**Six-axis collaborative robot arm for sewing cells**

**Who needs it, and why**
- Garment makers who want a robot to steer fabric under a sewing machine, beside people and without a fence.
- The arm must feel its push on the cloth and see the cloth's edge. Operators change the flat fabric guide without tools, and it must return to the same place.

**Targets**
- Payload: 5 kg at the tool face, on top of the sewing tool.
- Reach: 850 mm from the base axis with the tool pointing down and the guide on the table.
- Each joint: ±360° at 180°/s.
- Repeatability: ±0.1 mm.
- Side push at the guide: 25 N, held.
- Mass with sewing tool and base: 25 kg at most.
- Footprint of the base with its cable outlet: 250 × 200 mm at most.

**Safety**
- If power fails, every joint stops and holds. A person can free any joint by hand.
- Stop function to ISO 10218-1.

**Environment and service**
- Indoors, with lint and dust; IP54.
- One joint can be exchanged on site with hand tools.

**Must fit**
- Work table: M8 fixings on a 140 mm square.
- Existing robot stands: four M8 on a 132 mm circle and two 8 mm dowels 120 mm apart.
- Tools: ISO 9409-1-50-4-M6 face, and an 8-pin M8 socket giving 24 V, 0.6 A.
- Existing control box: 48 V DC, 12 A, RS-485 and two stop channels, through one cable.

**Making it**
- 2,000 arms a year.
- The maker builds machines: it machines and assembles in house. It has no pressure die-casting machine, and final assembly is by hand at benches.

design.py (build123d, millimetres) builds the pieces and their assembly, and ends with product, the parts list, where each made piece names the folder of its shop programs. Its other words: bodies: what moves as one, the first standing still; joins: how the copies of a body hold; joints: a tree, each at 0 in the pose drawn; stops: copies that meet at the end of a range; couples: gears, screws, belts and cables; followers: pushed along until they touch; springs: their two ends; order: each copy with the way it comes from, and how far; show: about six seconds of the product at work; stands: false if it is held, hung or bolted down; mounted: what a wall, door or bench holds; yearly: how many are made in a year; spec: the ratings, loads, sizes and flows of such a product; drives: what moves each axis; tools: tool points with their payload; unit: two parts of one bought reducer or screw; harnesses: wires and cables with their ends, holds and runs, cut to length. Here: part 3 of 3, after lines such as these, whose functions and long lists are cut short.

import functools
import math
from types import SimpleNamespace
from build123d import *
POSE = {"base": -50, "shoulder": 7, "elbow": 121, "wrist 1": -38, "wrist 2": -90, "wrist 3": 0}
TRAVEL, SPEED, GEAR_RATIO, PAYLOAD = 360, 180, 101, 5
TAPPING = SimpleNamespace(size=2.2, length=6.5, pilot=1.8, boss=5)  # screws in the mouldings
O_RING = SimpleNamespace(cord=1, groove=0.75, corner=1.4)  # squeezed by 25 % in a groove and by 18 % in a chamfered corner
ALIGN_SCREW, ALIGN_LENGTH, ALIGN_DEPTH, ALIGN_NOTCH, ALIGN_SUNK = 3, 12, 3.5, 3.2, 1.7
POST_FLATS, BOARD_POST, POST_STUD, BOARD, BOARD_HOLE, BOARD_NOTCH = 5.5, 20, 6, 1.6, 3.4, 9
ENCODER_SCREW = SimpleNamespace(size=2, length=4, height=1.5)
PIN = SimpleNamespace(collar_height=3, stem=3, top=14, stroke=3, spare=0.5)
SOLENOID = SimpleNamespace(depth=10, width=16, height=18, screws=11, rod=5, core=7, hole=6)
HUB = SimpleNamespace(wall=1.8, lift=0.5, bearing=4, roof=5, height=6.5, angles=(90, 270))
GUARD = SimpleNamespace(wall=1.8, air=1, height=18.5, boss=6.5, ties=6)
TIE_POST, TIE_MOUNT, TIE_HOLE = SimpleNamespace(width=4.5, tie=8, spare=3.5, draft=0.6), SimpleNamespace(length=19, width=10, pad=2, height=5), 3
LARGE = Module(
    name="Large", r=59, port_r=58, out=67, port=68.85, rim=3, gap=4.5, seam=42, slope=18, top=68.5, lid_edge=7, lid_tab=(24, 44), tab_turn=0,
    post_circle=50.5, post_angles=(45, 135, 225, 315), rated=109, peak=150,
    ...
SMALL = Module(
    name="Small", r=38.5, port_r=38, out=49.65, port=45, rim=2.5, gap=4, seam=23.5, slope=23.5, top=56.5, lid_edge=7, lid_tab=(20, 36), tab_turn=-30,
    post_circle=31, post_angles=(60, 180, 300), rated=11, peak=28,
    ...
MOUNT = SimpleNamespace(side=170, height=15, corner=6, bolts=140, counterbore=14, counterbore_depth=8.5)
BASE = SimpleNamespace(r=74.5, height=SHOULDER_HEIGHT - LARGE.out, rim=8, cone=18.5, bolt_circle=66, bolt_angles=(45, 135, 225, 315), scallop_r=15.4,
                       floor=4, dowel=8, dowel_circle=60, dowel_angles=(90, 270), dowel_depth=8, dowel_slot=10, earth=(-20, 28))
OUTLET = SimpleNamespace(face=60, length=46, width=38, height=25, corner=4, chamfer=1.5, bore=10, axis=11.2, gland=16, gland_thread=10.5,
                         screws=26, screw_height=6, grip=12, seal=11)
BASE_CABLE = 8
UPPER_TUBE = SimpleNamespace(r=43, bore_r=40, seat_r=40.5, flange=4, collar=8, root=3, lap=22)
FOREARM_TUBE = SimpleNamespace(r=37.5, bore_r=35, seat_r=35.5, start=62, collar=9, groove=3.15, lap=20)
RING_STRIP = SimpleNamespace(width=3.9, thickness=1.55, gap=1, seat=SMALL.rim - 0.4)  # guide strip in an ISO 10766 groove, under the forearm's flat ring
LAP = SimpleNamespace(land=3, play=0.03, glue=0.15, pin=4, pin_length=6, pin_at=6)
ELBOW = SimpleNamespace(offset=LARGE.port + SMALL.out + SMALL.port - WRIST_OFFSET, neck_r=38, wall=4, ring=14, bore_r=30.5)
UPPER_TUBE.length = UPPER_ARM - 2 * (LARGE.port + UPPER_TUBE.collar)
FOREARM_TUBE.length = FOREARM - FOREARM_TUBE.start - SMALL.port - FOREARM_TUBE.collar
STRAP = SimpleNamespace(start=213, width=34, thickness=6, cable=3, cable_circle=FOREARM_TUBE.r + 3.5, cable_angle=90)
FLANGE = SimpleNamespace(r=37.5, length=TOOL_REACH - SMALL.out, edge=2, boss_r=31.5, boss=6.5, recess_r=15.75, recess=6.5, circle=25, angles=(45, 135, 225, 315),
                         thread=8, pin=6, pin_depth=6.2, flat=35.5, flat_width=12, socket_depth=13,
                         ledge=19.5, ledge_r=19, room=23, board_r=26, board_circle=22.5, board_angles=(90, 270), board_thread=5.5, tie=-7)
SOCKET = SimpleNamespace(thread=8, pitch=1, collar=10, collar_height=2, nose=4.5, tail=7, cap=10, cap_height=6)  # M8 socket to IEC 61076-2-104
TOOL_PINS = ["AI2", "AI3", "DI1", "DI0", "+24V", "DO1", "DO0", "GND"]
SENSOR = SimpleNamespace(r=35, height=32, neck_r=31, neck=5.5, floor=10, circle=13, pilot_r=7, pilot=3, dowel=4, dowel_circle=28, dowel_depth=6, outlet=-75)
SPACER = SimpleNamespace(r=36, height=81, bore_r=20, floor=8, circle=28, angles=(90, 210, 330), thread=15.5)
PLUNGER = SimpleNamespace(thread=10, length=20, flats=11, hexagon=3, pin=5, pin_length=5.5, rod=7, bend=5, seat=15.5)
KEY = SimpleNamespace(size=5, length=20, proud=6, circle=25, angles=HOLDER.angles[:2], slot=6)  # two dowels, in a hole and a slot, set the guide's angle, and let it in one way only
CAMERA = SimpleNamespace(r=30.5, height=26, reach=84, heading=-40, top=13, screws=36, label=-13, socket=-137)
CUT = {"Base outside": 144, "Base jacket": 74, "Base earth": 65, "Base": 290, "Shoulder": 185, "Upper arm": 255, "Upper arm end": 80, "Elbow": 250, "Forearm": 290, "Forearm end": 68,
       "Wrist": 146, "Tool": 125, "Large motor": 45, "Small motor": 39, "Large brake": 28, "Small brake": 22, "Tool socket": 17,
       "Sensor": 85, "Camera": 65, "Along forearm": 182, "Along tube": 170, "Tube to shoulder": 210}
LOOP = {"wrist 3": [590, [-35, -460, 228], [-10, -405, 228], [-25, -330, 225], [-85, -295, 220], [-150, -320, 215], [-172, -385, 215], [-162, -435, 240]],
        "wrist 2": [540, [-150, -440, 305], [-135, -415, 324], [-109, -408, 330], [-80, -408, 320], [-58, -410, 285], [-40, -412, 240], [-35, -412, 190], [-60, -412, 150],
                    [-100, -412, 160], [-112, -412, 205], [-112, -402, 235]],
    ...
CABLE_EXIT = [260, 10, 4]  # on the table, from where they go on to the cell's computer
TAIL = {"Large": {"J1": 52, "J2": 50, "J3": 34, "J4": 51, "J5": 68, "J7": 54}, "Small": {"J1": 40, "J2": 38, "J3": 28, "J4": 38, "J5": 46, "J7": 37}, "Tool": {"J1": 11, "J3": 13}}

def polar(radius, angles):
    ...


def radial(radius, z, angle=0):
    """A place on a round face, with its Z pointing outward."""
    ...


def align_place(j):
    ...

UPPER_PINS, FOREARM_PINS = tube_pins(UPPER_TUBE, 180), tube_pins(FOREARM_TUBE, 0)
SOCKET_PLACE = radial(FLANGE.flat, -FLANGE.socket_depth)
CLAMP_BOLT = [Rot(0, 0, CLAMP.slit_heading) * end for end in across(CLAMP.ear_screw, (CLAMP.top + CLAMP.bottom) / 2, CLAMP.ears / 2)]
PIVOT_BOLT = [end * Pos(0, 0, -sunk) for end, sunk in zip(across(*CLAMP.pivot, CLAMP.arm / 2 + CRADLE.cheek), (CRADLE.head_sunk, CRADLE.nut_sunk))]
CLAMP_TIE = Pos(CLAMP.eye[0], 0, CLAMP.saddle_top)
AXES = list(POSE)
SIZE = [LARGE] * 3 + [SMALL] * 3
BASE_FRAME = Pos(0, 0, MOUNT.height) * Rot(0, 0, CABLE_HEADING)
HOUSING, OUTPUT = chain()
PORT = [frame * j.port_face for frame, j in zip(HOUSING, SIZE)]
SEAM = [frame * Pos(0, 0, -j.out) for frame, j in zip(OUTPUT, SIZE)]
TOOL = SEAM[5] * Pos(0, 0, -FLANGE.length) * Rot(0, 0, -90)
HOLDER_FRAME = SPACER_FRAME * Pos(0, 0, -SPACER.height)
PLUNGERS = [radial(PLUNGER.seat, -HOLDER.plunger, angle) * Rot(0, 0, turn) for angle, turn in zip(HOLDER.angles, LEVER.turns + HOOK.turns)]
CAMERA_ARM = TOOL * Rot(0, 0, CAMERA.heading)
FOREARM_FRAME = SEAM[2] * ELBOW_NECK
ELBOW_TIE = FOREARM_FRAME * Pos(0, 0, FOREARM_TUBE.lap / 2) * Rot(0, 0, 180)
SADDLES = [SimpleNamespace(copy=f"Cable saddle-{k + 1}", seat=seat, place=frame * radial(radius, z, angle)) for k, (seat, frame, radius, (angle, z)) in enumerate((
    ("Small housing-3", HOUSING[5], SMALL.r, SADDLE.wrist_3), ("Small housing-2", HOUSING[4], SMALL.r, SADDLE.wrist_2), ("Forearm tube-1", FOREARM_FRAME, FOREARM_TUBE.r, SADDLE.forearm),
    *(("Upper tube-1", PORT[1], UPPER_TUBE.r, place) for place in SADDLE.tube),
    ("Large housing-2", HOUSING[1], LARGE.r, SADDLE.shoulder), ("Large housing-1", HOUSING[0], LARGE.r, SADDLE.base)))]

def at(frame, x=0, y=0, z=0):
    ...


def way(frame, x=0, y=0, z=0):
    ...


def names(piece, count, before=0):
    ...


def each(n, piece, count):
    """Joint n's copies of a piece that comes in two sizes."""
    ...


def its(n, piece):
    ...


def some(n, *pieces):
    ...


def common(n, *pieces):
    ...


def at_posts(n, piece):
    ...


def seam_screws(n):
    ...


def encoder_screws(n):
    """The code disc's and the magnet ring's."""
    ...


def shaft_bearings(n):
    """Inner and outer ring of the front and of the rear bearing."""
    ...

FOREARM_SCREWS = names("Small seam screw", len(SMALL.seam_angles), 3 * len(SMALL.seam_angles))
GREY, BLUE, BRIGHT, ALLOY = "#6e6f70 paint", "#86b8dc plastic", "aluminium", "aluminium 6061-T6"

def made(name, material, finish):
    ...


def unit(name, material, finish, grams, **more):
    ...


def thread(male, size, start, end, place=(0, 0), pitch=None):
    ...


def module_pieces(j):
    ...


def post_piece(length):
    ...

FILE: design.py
def pieces():
    coil = "push solenoid 72 ohm, 2 W, 3 mm stroke"  # a 48 V pulse of 50 ms starts it with 1.9 N; seated, and chopped to 1 W, it holds with over 2 N
    listed = module_pieces(LARGE) | module_pieces(SMALL)
    for name, material, finish in (
            ("Mounting plate", ALLOY, "#161c3c paint"), ("Base plate", ALLOY, BRIGHT), ("Cable outlet", ALLOY, BRIGHT),
            ("Brake spring", "spring steel", "steel"), ("Tube flange", ALLOY, BRIGHT), ("Upper tube", "aluminium 6063-T6", BRIGHT), ("Elbow piece", "aluminium A356", GREY),
            ("Forearm tube", "aluminium 6063-T6", BRIGHT), ("Forearm flange", "aluminium 7075-T6", BRIGHT), ("Tool flange", ALLOY, BRIGHT), ("Tool board", "FR4", "green plastic"),
            ("Tool spacer", "acetal (POM)", "black plastic"), ("Guide holder", "acetal (POM)", "#e8e4d2 plastic"), ("Guide stem", "acrylic", "clear"),
            ("Guide plate", "acrylic", "clear"), ("Guide facing", "rubber NR", "clear"), ("Camera clamp", "PETG", "#1020c8 plastic"), ("Camera cradle", "PETG", "#1020c8 plastic")):
        listed |= made(name, material, finish)
    tapping, plunger_thread = f"TAPPING {TAPPING.size}x{TAPPING.length}", thread(True, PLUNGER.thread, PLUNGER.length, 0)
    standard = {"Base dowel": "ISO2338 8x16", "Base bolt": "ISO4762 M8x20", "Outlet screw": "ISO4762 M4x20", "Cable gland": "GLAND M16", "Earth screw": "ISO4762 M3x4",
                "Solenoid screw": "ISO4762 M2x5", "Lid screw": "ISO7380 M3x8", "Alignment screw": f"ISO4026 M{ALIGN_SCREW}x{ALIGN_LENGTH}", "Tube screw": "ISO4762 M4x12",
                "Tool board screw": "ISO4762 M2.5x6", "Tool dowel": "ISO2338 6x12", "Sensor screw": "ISO4762 M6x16", "Spacer screw": "ISO4762 M5x16", "Holder screw": "ISO4762 M5x30",
                "Clamp screw": "ISO4762 M4x20", "Pivot screw": "ISO4762 M4x25", "Clamp nut": "ISO10511 M4", "Camera screw": "ISO4762 M3x8", "Spacer washer": "ISO7089 M5",
                "Encoder screw": f"ISO4026 M{ENCODER_SCREW.size}x{ENCODER_SCREW.length}",
                "Hub screw": tapping, "Guard screw": tapping, "Tube dowel": f"ISO2338 {LAP.pin}x{LAP.pin_length}", "Guide dowel": f"ISO2338 {KEY.size}x{KEY.length}",
                "Spacer dowel": f"ISO2338 {SENSOR.dowel}x{2 * SENSOR.dowel_depth}", "Outlet seal": f"ORING {OUTLET.seal}x{O_RING.cord}", "Tube seal": f"ORING {2 * LARGE.spigot_r}x{O_RING.cord}"}
    listed |= {name: {"bought": size} for name, size in standard.items()}
    for name in ("Base bolt", "Lid screw", "Tube screw", "Alignment screw"):
        listed[name]["finish"] = "zinc steel"
    return listed | {
        "Solenoid": unit(coil, "steel DC01", "zinc steel", 12, threads=[thread(False, 2, 0, 4.5, (0, side * SOLENOID.screws / 2)) for side in (-1, 1)]),
        "Solenoid plunger": unit(coil, "free-cutting steel 11SMnPb30", "steel", 4),
        "Motor encoder head": unit("reflective optical encoder read head, surface mount, 3.3 V", "PBT-GF30", "black plastic", 0.5),
        "Output encoder head": unit("magnetic absolute encoder read head, surface mount, 3.3 V", "PBT-GF30", "black plastic", 0.2),
        "Board post": post_piece(BOARD_POST),
        "Tie mount": unit(f"cable tie mount {TIE_MOUNT.length} x {TIE_MOUNT.width}, for bonding", "ABS", "white plastic", 0.5),
        "Cable saddle": unit(f"four-way cable tie mount {TIE_MOUNT.length} x {TIE_MOUNT.width}, for bonding to round faces", "ABS", "black plastic", 0.5),
        "Ring strip": unit(f"PTFE guide strip {RING_STRIP.width} x {RING_STRIP.thickness} (ISO 10766), cut to length", "PTFE", "grey plastic", 3, flexible=True),
        "Cable strap": unit(f"hook-and-loop strap {STRAP.width} mm", "fabric", "black rubber", 15),
        "Tool socket": unit("M8 panel socket, 8 pins, with leads, 30 V 1.5 A", "brass C360", "nickel", 6,
                            threads=[thread(True, SOCKET.thread, *ends, pitch=SOCKET.pitch) for ends in ((0, -SOCKET.tail), (SOCKET.collar_height, SOCKET.collar_height + SOCKET.nose))]),
        "Socket cap": unit("M8 protective cap", ALLOY, BRIGHT, 0.6, threads=[thread(False, SOCKET.thread, 0, SOCKET.nose + 0.5, pitch=SOCKET.pitch)]),
        "Force sensor": unit("six-axis force and torque sensor 70 mm, 200 N, 24 V, RS-485", ALLOY, "black paint", 245,
                             threads=[thread(False, 5, -SENSOR.height, 9 - SENSOR.height, p) for p in polar(SENSOR.circle, SPACER.angles)]),
        "Index plunger": unit("index plunger M10 with hook handle, rest position and nylon locking patch, pin 5", "brass C360", "brass", 30, threads=[plunger_thread]),
        "Lever plunger": unit("cam-action index plunger M10 with cranked lever and nylon locking patch, pin 5", "brass C360", "brass", 28, threads=[plunger_thread]),
        "Depth camera": unit("depth camera 61 x 26, USB, 5 V 3 W", ALLOY, "#dcdcd8 paint", 100,
                             threads=[thread(False, 3, 0, -5, (0, side * CAMERA.screws / 2)) for side in (-1, 1)])}


# ---- Bodies, joins and joints
LINKS = ["base", "link 1", "upper arm", "forearm", "link 4", "link 5", "tool"]


def sides(n):
    """The links that carry joint n's housing and its output."""
    return (LINKS[n + 1], LINKS[n]) if n < 2 else (LINKS[n], LINKS[n + 1])


def bodies():
    """A brake star counts with its rotor, which carries it by friction alone"""
    links = {link: [] for link in LINKS}
    links["base"] += ["Mounting plate-1", "Base plate-1", "Cable outlet-1", "Outlet seal-1", "Cable gland-1", "Earth screw-1", *names("Base dowel", 2), *names("Base bolt", 4), *names("Outlet screw", 2)]
    links["upper arm"] += ["Upper tube-1", *names("Tube flange", 2), *names("Tube screw", 20), *names("Alignment screw", 2, 6), *names("Tube seal", 2), *names("Tube dowel", 2)]
    links["forearm"] += ["Elbow piece-1", "Forearm tube-1", "Forearm flange-1", "Ring strip-1", "Small flat ring-4", "Cable strap-1", "Tie mount-1", "Alignment screw-9", *FOREARM_SCREWS, *names("Tube dowel", 2, 2)]
    links["tool"] += common(0, "Tool flange", "Tool board", "Tool socket", "Tool dowel", "Force sensor", "Tool spacer", "Guide holder", "Guide stem", "Guide plate",
                            "Camera clamp", "Camera cradle", "Clamp screw", "Pivot screw", "Depth camera", "Socket cap", "Guide facing", "Lever plunger")
    for piece, count in (("Tool board screw", 2), ("Sensor screw", 4), ("Spacer screw", 3), ("Holder screw", 3), ("Index plunger", 2), ("Clamp nut", 2), ("Camera screw", 2),
                         ("Spacer washer", 3), ("Spacer dowel", 2), ("Guide dowel", 2)):
        links["tool"] += names(piece, count)
    for n, (axis, j) in enumerate(zip(AXES, SIZE)):
        (housed, output), (front, rear) = sides(n), shaft_bearings(n)
        links[housed] += [*some(n, "housing", "lid", "lid seal", "slide ring", "flat ring", "flexspline", "output bearing outer", "output seal", "end plate", "stator", "drive board"),
                          rear[1], *each(n, "gear screw", j.gear_screws), *each(n, "lid post", len(j.post_angles)), *at_posts(n, "Board post"), *at_posts(n, "Lid screw"),
                          *common(n, "Solenoid", "Motor encoder head", "Output encoder head", "Brake spring"), *names("Solenoid screw", 2, 2 * n),
                          *some(n, "encoder hub", "tube bearing outer", "star guard"), *names("Hub screw", 2, 2 * n), *names("Guard screw", 2, 2 * n)]
        links[output] += [*some(n, "output flange", "cable tube", "circular spline", "output bearing inner", "magnet ring", "preload washer", "tube bearing inner"), front[1],
                          *each(n, "flange screw", j.gear_screws), *seam_screws(n), *common(n, "Alignment screw"), encoder_screws(n)[1]]
        links[f"{axis} rotor"] = [*some(n, "shaft", "wave generator", "rotor", "brake star", "circlip", "code disc"), front[0], rear[0],
                                  *each(n, "friction washer", 3), *each(n, "wave spring", 2), encoder_screws(n)[0]]
        links[f"{axis} brake pin"], links[f"{axis} plunger"] = some(n, "brake pin"), common(n, "Solenoid plunger")
    for copies in links.values():
        copies += [saddle.copy for saddle in SADDLES if saddle.seat in copies]
    return links


def joins():
    """Glue is epoxy on tubes, stators, tie mounts and guide dowels, retaining compound on round seats, solvent cement on the guide and adhesive film under it. The strap closes by hook and loop"""
    listed = [["Tube flange-1", "Upper tube-1", "glue"], ["Tube flange-2", "Upper tube-1", "glue"], ["Elbow piece-1", "Forearm tube-1", "glue"],
              ["Forearm flange-1", "Forearm tube-1", "glue"], ["Guide stem-1", "Guide plate-1", "glue"], ["Cable strap-1", "Forearm tube-1", "tie"],
              ["Camera clamp-1", "Tool flange-1", "clamp"], ["Small flat ring-4", "Ring strip-1", "press"], *([pin, "Mounting plate-1", "press"] for pin in names("Base dowel", 2)),
              *([pin, spigot, "press"] for pin, spigot in zip(names("Tube dowel", 4), ("Tube flange-1", "Tube flange-2", "Elbow piece-1", "Forearm flange-1"))),
              ["Spacer dowel-1", "Tool spacer-1", "press"], ["Spacer dowel-2", "Guide holder-1", "press"], ["Guide facing-1", "Guide plate-1", "glue"], ["Tie mount-1", "Elbow piece-1", "glue"],
              *([pin, seat, "glue"] for pin in names("Guide dowel", 2) for seat in ("Guide stem-1", "Guide plate-1")), *([saddle.copy, saddle.seat, "glue"] for saddle in SADDLES)]
    for n in range(6):
        listed += [[*some(n, a, b), how] for a, b, how in (
            ("stator", "housing", "glue"), ("rotor", "shaft", "glue"), ("wave generator", "shaft", "press"), ("circlip", "shaft", "snap"),
            ("tube bearing outer", "encoder hub", "press"), ("cable tube", "output flange", "glue"), ("flat ring", "slide ring", "press"))]  # the flat ring is stretched on
        # The rear bearing holds the wave generator's thrust both ways, so its inner ring is pressed on wet with retaining compound
        listed += [[inner, its(n, "shaft"), "press"] for inner, outer in shaft_bearings(n)] + [[shaft_bearings(n)[1][1], its(n, "end plate"), "glue"]]
        listed += [[head, its(n, "drive board"), "solder"] for head in common(n, "Motor encoder head", "Output encoder head")]
    return listed


# Each axis counts its angle about +Z or -Z of its module; the rotor turns with the output, 101 times as fast
SENSE = [1, -1, -1, 1, 1, 1]


def joints():
    """The brake pins are drawn held down by their solenoids; without power their springs lift them into the stars' way.
    Each range is what the joint itself can turn; the controller stops the elbow at 150 degrees each way, before the arm meets itself."""
    main, rotors, brakes = [], [], []
    for n, (axis, j, frame) in enumerate(zip(AXES, SIZE, HOUSING)):
        main.append({"name": axis, "type": "hinge", "on": LINKS[n], "moves": LINKS[n + 1], "at": at(frame), "axis": way(frame, z=SENSE[n]),
                     "range": [-TRAVEL - POSE[axis], TRAVEL - POSE[axis]]})
        rotors.append({"name": f"{axis} rotor", "type": "hinge", "on": sides(n)[0], "moves": f"{axis} rotor", "at": at(frame, z=j.rear_bearing),
                       "axis": way(frame, z=-SENSE[n] if n < 2 else SENSE[n])})
        slide = {"type": "slide", "on": sides(n)[0], "axis": way(frame, z=1), "range": [0, PIN.stroke]}
        brakes += [slide | {"name": f"{axis} brake", "moves": f"{axis} plunger", "at": at(frame * j.pin_place, z=j.board_top), "holds_by": common(n, "Solenoid", "Solenoid plunger")},
                   slide | {"name": f"{axis} brake pin", "moves": f"{axis} brake pin", "at": at(frame * j.pin_place, z=j.deck)}]
    return main + rotors + brakes


# ---- Order of assembly
def put(copies, frame=None, side=1, travel=40, **more):
    """A step that brings copies in along the frame's Z, from that side."""
    step = {"put": [copies] if isinstance(copies, str) else copies}
    return step | ({"from": way(frame, z=side), "travel": travel} if frame else {}) | more


def twisted_on(group, face, side, j):
    """A keyhole seam: bedded on flange sealant, pushed over its loose screws and twisted to the stop; an open spanner then tightens them through the gap."""
    return put(group, face, side, 30, turn={"at": at(face), "axis": way(face, z=1), "angle": side * j.twist})


def module_steps(n):
    """Screws in metal go in with thread locker, but the lids' and the camera's go in dry, as it crazes the plastic under their heads.
    
    Nothing above the rotor is bonded: with the lid posts off, the board lifts out with its hub and bearing, and a set screw frees each encoder ring over the brake."""
    axis, j, frame, (front, rear) = AXES[n], SIZE[n], HOUSING[n], shaft_bearings(n)
    below, above = (lambda copies: put(copies, frame, -1, 130)), (lambda copies: put(copies, frame, 1, 130))
    washers, (disc_set, ring_set) = each(n, "friction washer", 3), (put(screw, PORT[n], travel=20) for screw in encoder_screws(n))
    return [
        {"group": f"{axis} gear", "steps": [
            put(some(n, "output bearing outer", "output bearing inner", "output seal", "flexspline", "circular spline", "wave generator")),
            above(its(n, "shaft")), above(rear), above(its(n, "end plate")), above(its(n, "rotor")), below(front)]},
        {"group": f"{axis} output", "steps": [put(its(n, "output flange")), below(its(n, "cable tube")), above(its(n, "preload washer"))]},
        {"group": f"{axis} hub", "steps": [put(its(n, "encoder hub")), below(some(n, "tube bearing outer", "tube bearing inner"))]},
        {"group": f"{axis} board", "steps": [
            put(its(n, "drive board")), below(common(n, "Motor encoder head", "Output encoder head")), above(common(n, "Solenoid", "Solenoid plunger")),
            below(names("Solenoid screw", 2, 2 * n)), above(f"@{axis} hub"), below(names("Hub screw", 2, 2 * n)), below(its(n, "star guard")), above(names("Guard screw", 2, 2 * n))]},
        {"group": f"{axis} module", "steps": [
            put(its(n, "housing")), below(its(n, "stator")), below(f"@{axis} gear"), below(each(n, "gear screw", j.gear_screws)), below(its(n, "slide ring")), below(its(n, "flat ring")),
            below(f"@{axis} output"), below(each(n, "flange screw", j.gear_screws)),
            above(washers[0]), *map(above, each(n, "wave spring", 2)), above(washers[1]), above(its(n, "brake star")), above(washers[2]), above(its(n, "circlip")),
            above(its(n, "code disc")), disc_set, above(its(n, "magnet ring")), ring_set,
            above(common(n, "Brake spring")), above(its(n, "brake pin")), above(at_posts(n, "Board post")), above(f"@{axis} board"),
            above(each(n, "lid post", len(j.post_angles))), *([put(FOREARM_SCREWS if n == 3 else seam_screws(n - 1), PORT[n])] if j is SMALL else [])]}]


def order():
    def aligned(number, face, j):
        return put(f"Alignment screw-{number}", face * align_place(j), travel=20)

    def seam(n, group):
        return [twisted_on(group, SEAM[n], 1 if n < 2 else -1, SIZE[n]), aligned(n + 1, SEAM[n], SIZE[n])]

    def tube_screws(n):
        return [put(names("Tube screw", 5, 10 * (n - 1) + 5 * k), path=[way(PORT[n], z=15), way(PORT[n], y=120 * side)]) for k, side in enumerate((1, -1))]

    outlet, socket = BASE_FRAME * radial(0, 0), SEAM[5] * SOCKET_PLACE
    steps = [step for n in range(6) for step in module_steps(n)]
    steps += [
        {"group": "upper tube", "steps": [put("Upper tube-1"), put("Tube flange-1", PORT[1], -1), put("Tube flange-2", PORT[2], -1),
                                          put(names("Tube dowel", 2), PORT[1] * UPPER_PINS[0]), put("Tube seal-1", PORT[1], -1), put("Tube seal-2", PORT[2], -1)]},
        {"group": "elbow piece", "steps": [put("Elbow piece-1"), put("Tie mount-1", FOREARM_FRAME)]},
        {"group": "forearm tube", "steps": [put("Forearm flange-1"), put("Ring strip-1", in_place="wound"), put("Small flat ring-4", PORT[3]), put("Forearm tube-1", PORT[3]),
                                            put("@elbow piece", PORT[3]), put(names("Tube dowel", 2, 2), FOREARM_FRAME * FOREARM_PINS[0]), put(seam_screws(2), SEAM[2])]},
        {"group": "outlet", "steps": [put("Cable outlet-1"), put("Outlet seal-1", outlet, -1)]},
        {"group": "tool flange", "steps": [put("Tool flange-1"), put("Tool board-1", SEAM[5]), put(names("Tool board screw", 2), SEAM[5]), put("Tool socket-1", socket),
                                           put("Socket cap-1", socket), put(seam_screws(5), SEAM[5])]},
        {"group": "camera", "steps": [put("Depth camera-1"), put("Camera cradle-1", TOOL), put(names("Camera screw", 2), TOOL, travel=50)]},
        {"group": "sensor", "steps": [put("Force sensor-1"), put("Tool dowel-1", TOOL)]},
        {"group": "guide", "steps": [put("Guide plate-1"), put("Guide stem-1", TOOL), put(names("Guide dowel", 2), TOOL), put("Guide facing-1", TOOL, -1)]},
        {"group": "spacer", "steps": [put("Tool spacer-1"), put("Spacer dowel-1", TOOL)]},
        {"group": "holder", "steps": [put("Guide holder-1"), put("Spacer dowel-2", TOOL)]},
        put("Mounting plate-1"), put(names("Base dowel", 2), BASE_FRAME), put("Base plate-1", BASE_FRAME), put(names("Base bolt", 4), BASE_FRAME),
        put("@outlet", outlet), put(names("Outlet screw", 2), outlet, travel=60), put("Cable gland-1", outlet), put("Earth screw-1", BASE_FRAME),
        put(seam_screws(0), SEAM[0]), *seam(0, "@base module"), put(seam_screws(1), SEAM[1]), *seam(1, "@shoulder module"),
        put("@upper tube", PORT[1]), *tube_screws(1), aligned(7, PORT[1], LARGE),
        put("@elbow module", PORT[2], -1), *tube_screws(2), aligned(8, PORT[2], LARGE),
        *seam(2, "@forearm tube"), twisted_on("@wrist 1 module", PORT[3], -1, SMALL), aligned(9, PORT[3], SMALL),
        *seam(3, "@wrist 2 module"), *seam(4, "@wrist 3 module"), *seam(5, "@tool flange")]
    for n, frame in enumerate(HOUSING):
        steps += [put(its(n, "lid seal"), frame, travel=60), put(its(n, "lid"), frame, travel=60), put(at_posts(n, "Lid screw"), frame, travel=20)]
    return steps + [
        put("Camera clamp-1", TOOL, -1), put("Clamp screw-1", CAMERA_ARM * CLAMP_BOLT[0]), put("Clamp nut-1", CAMERA_ARM * CLAMP_BOLT[1]),
        put("@sensor", TOOL, -1), put(names("Sensor screw", 4), TOOL, -1), put("@spacer", TOOL, -1), put(names("Spacer washer", 3), TOOL, -1, 90),
        put(names("Spacer screw", 3), TOOL, -1, 90), put("@holder", TOOL, -1, 10), put(names("Holder screw", 3), TOOL, -1, 80), put("@guide", TOOL, -1, 60),
        *(put(copy, HOLDER_FRAME * place) for copy, place in zip(["Lever plunger-1", *names("Index plunger", 2)], PLUNGERS)),
        put("@camera", TOOL, -1), put("Pivot screw-1", CAMERA_ARM * PIVOT_BOLT[0]), put("Clamp nut-2", CAMERA_ARM * PIVOT_BOLT[1]),
        *(put(saddle.copy, saddle.place, travel=20) for saddle in SADDLES), put("Cable strap-1", in_place="wound")]


# ---- Wiring
# 48 V, 12 A without end: from the control box through the base cable, and on from board to board. The box holds the 12 A fuse, the precharge and the absorber for braking energy, and slows a move that would draw more.
# Where the wires get thinner they have a fuse of their own: 5 A, slow, on the elbow's board for the wrists, and 1 A on wrist 3's for the tool board.
# The stop has two channels, each on its own contact of the box's safety relay: RUN (48 V, 0.2 A, 2 A fuse) and PERMIT (switched to 0 V, 2 mA).
# On each drive board PERMIT closes a switch from RUN to the SAFE rail, which alone feeds the solenoid and, through a 12 V converter, the gate drivers.
# The stop button slows the arm and opens both. Either one kills the bridges and drops all brakes without software, so a short from RUN to 48 V or from PERMIT to 0 V doesn't defeat it.
# Each board reads RUN and its 12 V back. Before every start the box opens each channel alone, and starts only if all six report it. After a stop its contactor takes the 48 V off too, ahead of the absorber.
# 24 V, 0.6 A: fused converter on the tool board, for the tool socket. 3.3 V, 0.1 A: fused converter on each board.
# Each motor: three half bridges on its joint's board, by the motor leads to J5. Each brake: a low-side switch, by the solenoid's leads to J6.
# Both encoder heads are soldered to their joint's board. The boards share one RS-485 pair, terminated on the tool board.
# Force sensor and camera have cables of their own, outside the arm, to the cell's computer.
# Each pole is shared among thin wires, which bear a full turn each way on the stretch along the axis: AWG22 380 degrees on 127 mm, AWG26 390 on 99 mm.
POWER = [(3, "AWG20", 12), (3, "AWG22", 12), (3, "AWG20", 12), (3, "AWG24", 5), (3, "AWG26", 5), (3, "AWG26", 5), (1, "AWG26", 0.4)]  # wires a pole, size and amps into each board
CORES = {"power": {"GND": "black", "+48V": "red"}, "bus": {"BUS_A": "white", "BUS_B": "blue", "RUN": "orange", "PERMIT": "brown"}}
PORT_PLUGS, SHAFT_PLUGS, FUSED_PLUGS = {"power": "J1", "bus": "J3"}, {"power": "J2", "bus": "J4"}, {"power": "J7", "bus": "J4"}


def plug(n, ref):
    return {"board": its(n, "drive board"), "ref": ref}


def cores(n):
    """Net, plug, pin, colour, size and current of the wires that feed board n. The tool board has no use for the stop's two."""
    count, size, amps = POWER[n]
    power = [(net, colour, size, round(amps / count, 1)) for net, colour in CORES["power"].items() for k in range(count)]
    bus = [(net, colour, "AWG26", 0.2 if net == "RUN" else 0.05) for net, colour in CORES["bus"].items() if n < 6 or net.startswith("BUS")]
    return [(net, kind, k + 1, *rest) for kind, wires in zip(CORES, (power, bus)) for k, (net, *rest) in enumerate(wires)]


def hub_tie(n):
    j = SIZE[n]
    return {"tie": its(n, "encoder hub"), "at": at(HOUSING[n], j.mouth_r - j.bundle / 2, 0, j.board_top + HUB.height + j.tie), "along": way(HOUSING[n], z=1)}


def behind_guard(n, side, z):
    """The link's bundle passes on side 1, the motor leads on side -1."""
    j = SIZE[n]
    return at(HOUSING[n] * Rot(0, 0, side * j.tie_angle), j.guard_r + (GUARD.wall + j.bundle) / 2, 0, z)


def guard_tie(n, side=1):
    return {"tie": its(n, "star guard"), "at": behind_guard(n, side, SIZE[n].board_top + TIE_POST.tie), "along": way(HOUSING[n], z=1)}


def tape(copy, frame, bore_r, z, j):
    return {"by": "tape", "on": copy, "at": at(frame, bore_r - j.bundle / 2, 0, z), "along": way(frame, z=1)}


def down_the_shaft(n):
    j = SIZE[n]
    return [at(HOUSING[n], x, 0, z) for x, z in ((j.mouth_r - j.bundle / 2 - 1, j.board), (0, j.shoulder), (0, j.tube_bottom + 4))]


def out_of_the_port(n):
    return [behind_guard(n, 1, SIZE[n].board - GUARD.height / 2)]


def braided(*via):
    """The bus pair stays twisted inside the braid"""
    return {"via": list(via), "cover": "braid"}


def tails(side, board, plugs, **more):
    """The ends on one board, and their runs from the hold of that side."""
    ends = {f"{side} {kind}": {"board": board, "ref": ref, **more} for kind, ref in plugs.items()}
    return ends, [{"via": [side, TAIL[board.split()[0]][ref], f"{side} {kind}"], **({"cover": "twisted"} if kind == "bus" else {})} for kind, ref in plugs.items()]


def link(name, n, after, holds, bundle, first, last):
    """The harness that feeds board n. It is held at both ends, so that twist and pull stop short of the plugs"""
    renamed = {"+48V": "FUSED>+48V"} if first[0]["in power"]["ref"] == FUSED_PLUGS["power"] else {}
    return {"name": name, "after": after, "ends": first[0] | last[0], "holds": holds, "runs": [braided("in", *bundle, "out"), *first[1], *last[1]],
            "wires": [[renamed.get(net, net), f"in {kind}.{pin}", f"out {kind}.{pin}", f"{size} {colour} PTFE flex", amps] for net, kind, pin, colour, size, amps in cores(n)]}


def shoulder_link():
    return link("Shoulder", 1, "Alignment screw-2", {"in": guard_tie(0), "out": hub_tie(1)}, [CUT["Shoulder"], *out_of_the_port(0), *down_the_shaft(1)[::-1]],
                tails("in", its(0, "drive board"), PORT_PLUGS), tails("out", its(1, "drive board"), SHAFT_PLUGS))


def upper_arm_link():
    """Taped into both tube flanges before the tube goes on."""
    first, last, end = {"after": "Alignment screw-7"}, {"after": "Alignment screw-8"}, CUT["Upper arm end"]
    holds = {"in": guard_tie(1) | first, "out": guard_tie(2) | last,
             **{f"tape {n}": tape(f"Tube flange-{n}", PORT[n] * Rot(0, 0, -90), UPPER_TUBE.bore_r - 3, UPPER_TUBE.lap, LARGE) for n in (1, 2)}}
    return link("Upper arm", 2, "Tube flange-2", holds, [end, *out_of_the_port(1), "tape 1", CUT["Upper arm"], "tape 2", end, *out_of_the_port(2)],
                tails("in", its(1, "drive board"), PORT_PLUGS, **first), tails("out", its(2, "drive board"), PORT_PLUGS, **last))


def forearm_link():
    """Tied into the elbow piece, and taped into the far end of the forearm."""
    first, last = {"after": "Alignment screw-3"}, {"after": "Alignment screw-9"}
    holds = {"in": hub_tie(2) | first, "out": guard_tie(3) | last,
             "elbow": {"tie": "Tie mount-1", "at": at(ELBOW_TIE, ELBOW.bore_r - TIE_MOUNT.height - SMALL.bundle / 2), "along": way(ELBOW_TIE, z=1)},
             "tape": tape("Forearm flange-1", PORT[3] * Rot(0, 0, 180), SMALL.spigot_r - 5, FOREARM_TUBE.collar - 3, SMALL) | {"after": "Tube dowel-4"}}
    return link("Forearm", 3, "Tie mount-1", holds, [CUT["Elbow"], *down_the_shaft(2), "elbow", CUT["Forearm"], "tape", CUT["Forearm end"], *out_of_the_port(3)],
                tails("in", its(2, "drive board"), FUSED_PLUGS, **first), tails("out", its(3, "drive board"), PORT_PLUGS, **last))


def wrist_link(n):
    return link(AXES[n].capitalize(), n, f"Alignment screw-{n}", {"in": hub_tie(n - 1), "out": guard_tie(n)}, [CUT["Wrist"], *down_the_shaft(n - 1), *out_of_the_port(n)],
                tails("in", its(n - 1, "drive board"), SHAFT_PLUGS), tails("out", its(n, "drive board"), PORT_PLUGS))


def tool_link():
    """Tied to the tool board, and led up the cable tube as the tool flange goes on."""
    later = {"after": "Alignment screw-6"}
    foot = {"tie": "Tool board-1", "at": at(SEAM[5], FLANGE.tie, 0, BOARD + TIE_HOLE / 2 - FLANGE.ledge), "along": way(SEAM[5], -1)}
    return link("Tool", 6, "Tool board-1", {"in": hub_tie(5) | later, "out": foot}, [CUT["Tool"], *down_the_shaft(5)],
                tails("in", its(5, "drive board"), FUSED_PLUGS, **later), tails("out", "Tool board-1", PORT_PLUGS))


def base_cable():
    """The jacket ends inside the base; its cores lie in a loose turn that takes up the twist"""
    height, along, later = BASE.floor + 6, way(BASE_FRAME, -1), {"after": "Alignment screw-1"}
    listed = [(net, f"out {kind}", *rest) for net, kind, *rest in cores(0)] + [("PE", "earth", 1, "green-yellow", "AWG16", 0)]
    turn = [at(BASE_FRAME, x, y, height) for x, y in polar(33, (-30, -80, -130))] + [at(BASE_FRAME, -16, -4, height - 2)]
    ends, runs = tails("out", its(0, "drive board"), SHAFT_PLUGS, fitted_in_place=True, **later)
    return {"name": "Base cable", "after": "Earth screw-1",
            "ends": {"box": {"by": "open", "at": at(BASE_FRAME, 260, 0, BASE_CABLE / 2 - MOUNT.height), "out": along},
                     "strip": {"by": "strip", "at": at(BASE_FRAME, LARGE.spigot_r - 3, 0, OUTLET.axis), "along": along},
                     "earth": {"on": "Earth screw-1", "by": "ring M3", "at": at(BASE_FRAME, *BASE.earth, BASE.floor), "out": way(BASE_FRAME, 1), "row": way(BASE_FRAME, z=1)}, **ends},
            "holds": {"gland": {"by": "Cable gland-1", "at": at(BASE_FRAME, OUTLET.face + OUTLET.length + 12, 0, OUTLET.axis), "along": along}, "out": hub_tie(0) | later},
            "runs": [["box", CUT["Base outside"], "gland", CUT["Base jacket"], "strip"], ["strip", CUT["Base earth"], at(BASE_FRAME, 20, 20, height), "earth"],
                     braided("strip", CUT["Base"], *turn, *down_the_shaft(0)[::-1], "out"), *runs],
            # It is 6 m long and loses 1.6 V at 12 A, its bus cores are a twisted pair, and its screen is earthed in the box
            "cables": [{"kind": f"{len(listed)}x0.5 screened robot cable", "d": BASE_CABLE, "from": "box", "to": "strip",
                        "cores": [[net, str(k + 1), str(k + 1), f"{colour} {size}", amps] for k, (net, end, pin, colour, size, amps) in enumerate(listed)]}],
            "wires": [[net, f"strip.{k + 1}", f"{end}.{pin}", f"{size} {colour} PTFE flex", amps] for k, (net, end, pin, colour, size, amps) in enumerate(listed)]}


def joint_leads(n):
    """The leads that motor and solenoid come with. The motor's pass under the star guard and up behind it"""
    j, frame, title = SIZE[n], HOUSING[n], AXES[n].capitalize()
    (size, amps, pitch), level = ("AWG16", 11.5, 2.3) if j is LARGE else ("AWG22", 3, 1.5), j.stack_top + j.winding / 2 + 0.5
    coil, fitted = frame * j.pin_place, each(n, "lid post", len(j.post_angles))[0]
    points = [at(frame, j.guard_r, -1, level), at(frame, j.guard_r + j.bundle + 1, -GUARD.ties / 2, level + j.bundle + 2), behind_guard(n, -1, j.board - 3)]
    return [{"name": f"{title} motor", "after": its(n, "stator"),
             "ends": {"motor": {"on": its(n, "stator"), "by": "lead", "at": at(frame, j.stator_r - 2, 0, level), "out": way(frame, 1), "row": way(frame, y=1), "pitch": pitch},
                      "board": plug(n, "J5") | {"after": fitted}},
             "holds": {"tie": guard_tie(n, -1) | {"after": fitted}},
             "runs": [{"via": ["motor", CUT[f"{j.name} motor"], *points, "tie"], "dressed": True}, ["tie", TAIL[j.name]["J5"], "board"]],
             "wires": [[phase, f"motor.{k + 1}", f"board.{k + 1}", f"{size} {colour} PTFE", amps] for k, (phase, colour) in enumerate(zip("UVW", ("brown", "orange", "yellow")))]},
            {"name": f"{title} brake", "after": fitted,
             "ends": {"coil": {"on": f"Solenoid-{n + 1}", "by": "lead", "at": at(coil, -2, -SOLENOID.width / 2, j.board + BOARD + SOLENOID.height - 2), "out": way(coil, y=-1),
                               "row": way(coil, 1), "pitch": 2}, "board": plug(n, "J6")},
             "runs": [["coil", CUT[f"{j.name} brake"], "board"]],
             "wires": [[net, f"coil.{k + 1}", f"board.{k + 1}", f"AWG26 {colour} silicone", 0.12] for k, (net, colour) in enumerate((("SAFE", "violet"), ("BRAKE", "grey")))]}]


def socket_leads():
    tail, colours = SEAM[5] * SOCKET_PLACE * Pos(0, 0, -SOCKET.tail), "white brown green yellow grey pink blue red".split()
    contacts = [*polar(2, [k * 360 / 7 for k in range(7)]), (0, 0)]
    return {"name": "Tool socket", "after": "Tool socket-1",
            "ends": {"socket": {"on": "Tool socket-1", "by": "lead", "at": at(tail), "out": way(tail, z=-1), "pins": {str(k + 1): at(tail, *p) for k, p in enumerate(contacts)}},
                     "board": {"board": "Tool board-1", "ref": "J5", "fitted_in_place": True}},
            "runs": [["socket", CUT["Tool socket"], "board"]],
            "wires": [[net, f"socket.{k + 1}", f"board.{k + 1}", f"AWG28 {colour} silicone", 0.6 if k > 3 else 0.01] for k, (net, colour) in enumerate(zip(TOOL_PINS, colours))]}


def tool_cables():
    """Sensor and camera cables are tied to the camera's arm and held on every link, with a loop round each joint that lets it make a full turn each way."""
    def tied(saddle, x=0, y=0):
        return {"tie": saddle.copy, "at": at(saddle.place, z=TIE_MOUNT.height + STRAP.cable), "along": way(saddle.place, x, y)}

    outlet, socket = TOOL * radial(SENSOR.r, -SENSOR.height / 2, SENSOR.outlet), CAMERA_ARM * Pos(CAMERA.reach, 0, -CAMERA.top) * radial(CAMERA.r, -CAMERA.height / 2, CAMERA.socket)
    strap = FOREARM_FRAME * Rot(0, 0, STRAP.cable_angle) * Pos(STRAP.cable_circle, 0, STRAP.start + STRAP.width / 2)
    tie = CAMERA_ARM * CLAMP_TIE * Pos(0, 0, STRAP.cable)
    link_5, link_4, forearm, tube_top, tube_foot, shoulder, link_1 = SADDLES
    sensor_cores = (("SENSOR_24V", "red"), ("SENSOR_0V", "black"), ("SENSOR_A", "white"), ("SENSOR_B", "green"))
    return {"name": "Tool cables", "after": link_1.copy,
            "ends": {"sensor": {"on": "Force sensor-1", "by": "mould", "at": at(outlet), "out": way(outlet, z=1)},
                     "camera": {"on": "Depth camera-1", "by": "USB-C", "at": at(socket), "out": way(socket, z=1), "row": way(socket, y=1), "exit": way(TOOL, z=1)},
                     "cell": {"by": "open", "at": CABLE_EXIT, "out": [-1, 0, 0]}},
            "holds": {"tie": {"tie": "Camera clamp-1", "at": at(tie), "along": way(tie, y=1)}, "link 5": tied(link_5, -1), "link 4": tied(link_4, -1),
                      "strap": {"by": "Cable strap-1", "at": at(strap), "along": way(strap, z=-1), "after": "Cable strap-1"}, "forearm": tied(forearm, 1),
                      "tube top": tied(tube_top, y=1), "tube foot": tied(tube_foot, 1), "shoulder": tied(shoulder, 1), "link 1": tied(link_1, y=-1)},
            "runs": [["sensor", CUT["Sensor"], at(tie, -19, -33, -25), at(tie, -6, -25, -3), "tie"],
                     ["camera", CUT["Camera"], "tie"],
                     ["tie", *LOOP["wrist 3"], "link 5", *LOOP["wrist 2"], "link 4", *LOOP["wrist 1"], "strap", CUT["Along forearm"], "forearm", *LOOP["elbow"], "tube top",
                      CUT["Along tube"], "tube foot", CUT["Tube to shoulder"], "shoulder", *LOOP["shoulder"], "link 1", *LOOP["base"], "cell"]],
            "cables": [{"kind": "black USB robot cable", "d": STRAP.cable, "from": "camera", "to": "cell", "amps": 0.6},
                       {"kind": "4x0.08 screened robot cable", "d": STRAP.cable, "from": "sensor", "to": "cell",
                        "cores": [[net, str(k + 1), str(k + 1), colour, 0.1] for k, (net, colour) in enumerate(sensor_cores)]}]}


def harnesses():
    return [base_cable(), shoulder_link(), upper_arm_link(), forearm_link(), wrist_link(4), wrist_link(5), tool_link(),
            *(leads for n in range(6) for leads in joint_leads(n)), socket_leads(), tool_cables()]

product = {
    "name": "Six-axis collaborative robot arm, 5 kg, 850 mm",
    "yearly": 2000,
    "pieces": pieces(),
    "bodies": bodies(),
    "joins": joins(),
    "joints": joints(),
    "couples": [{"follows": f"{axis} rotor", "drive": axis, "ratio": GEAR_RATIO, "between": some(n, "wave generator", "circular spline"), "unit": True} for n, axis in enumerate(AXES)],
    "followers": [{"joint": f"{axis} brake pin", "between": [its(n, "brake pin"), *common(n, "Solenoid plunger")], "toward": 1} for n, axis in enumerate(AXES)],
    "stops": [{"joint": f"{axis} brake", "at": end, "between": common(n, "Solenoid plunger", "Solenoid")} for n, axis in enumerate(AXES) for end in (0, PIN.stroke)],
    "springs": [{"copy": f"Brake spring-{n + 1}", "from": [sides(n)[0], at(frame * j.pin_place, z=j.deck - j.pin_bore)],
                 "to": [f"{axis} brake pin", at(frame * j.pin_place, z=j.deck - j.pin_guide)]} for n, (axis, j, frame) in enumerate(zip(AXES, SIZE, HOUSING))],
    # Rated is what gear and motor both bear for long, peak the controller's limit: 16 A for seconds in a large motor, 3 A in a small one
    "drives": [{"joint": axis, "by": some(n, "stator", "rotor"), "rated": SIZE[n].rated, "peak": SIZE[n].peak, "speed": SPEED, "brake": True} for n, axis in enumerate(AXES)],
    "tools": [{"on": "Tool flange-1", "at": at(TOOL), "payload_kg": PAYLOAD}],
    "harnesses": harnesses(),
    "order": order(),
    "show": [{"move": {"base": -12, "wrist 3": -50}, "seconds": 1.2},
             {"move": {"shoulder": -8, "elbow": -30, "wrist 1": 38}, "seconds": 1},
             {"move": {"base": 80, "shoulder": 15, "elbow": -65, "wrist 1": 10, "wrist 2": 45, "wrist 3": 80}, "seconds": 2},
             {"move": {"shoulder": 25, "elbow": -38, "wrist 1": 13, "wrist 2": 0, "wrist 3": 45}, "seconds": 1},
             {"move": {"base": 0, "shoulder": 0, "elbow": -15, "wrist 1": 15, "wrist 3": 0}, "seconds": 1.3},
             {"move": {"elbow": 0, "wrist 1": 0}, "seconds": 0.6}],
    "stands": False,
    "mounted": ["Mounting plate-1"],
    # The arm's 18.4 kg, and an estimated 1.1 kg of mounting plate and 1.3 kg of tooling. The 200 W include the control box
    "spec": {"grams": 20800, "volts": 48, "watts": 200, "ip": 54, "mates": [["Tool flange-1", "PCD 50"], ["Base plate-1", "PCD 132"]],
             "loads": [{"joint": axis, "newton_metres": j.peak} for axis, j in zip(AXES, SIZE)]},
}
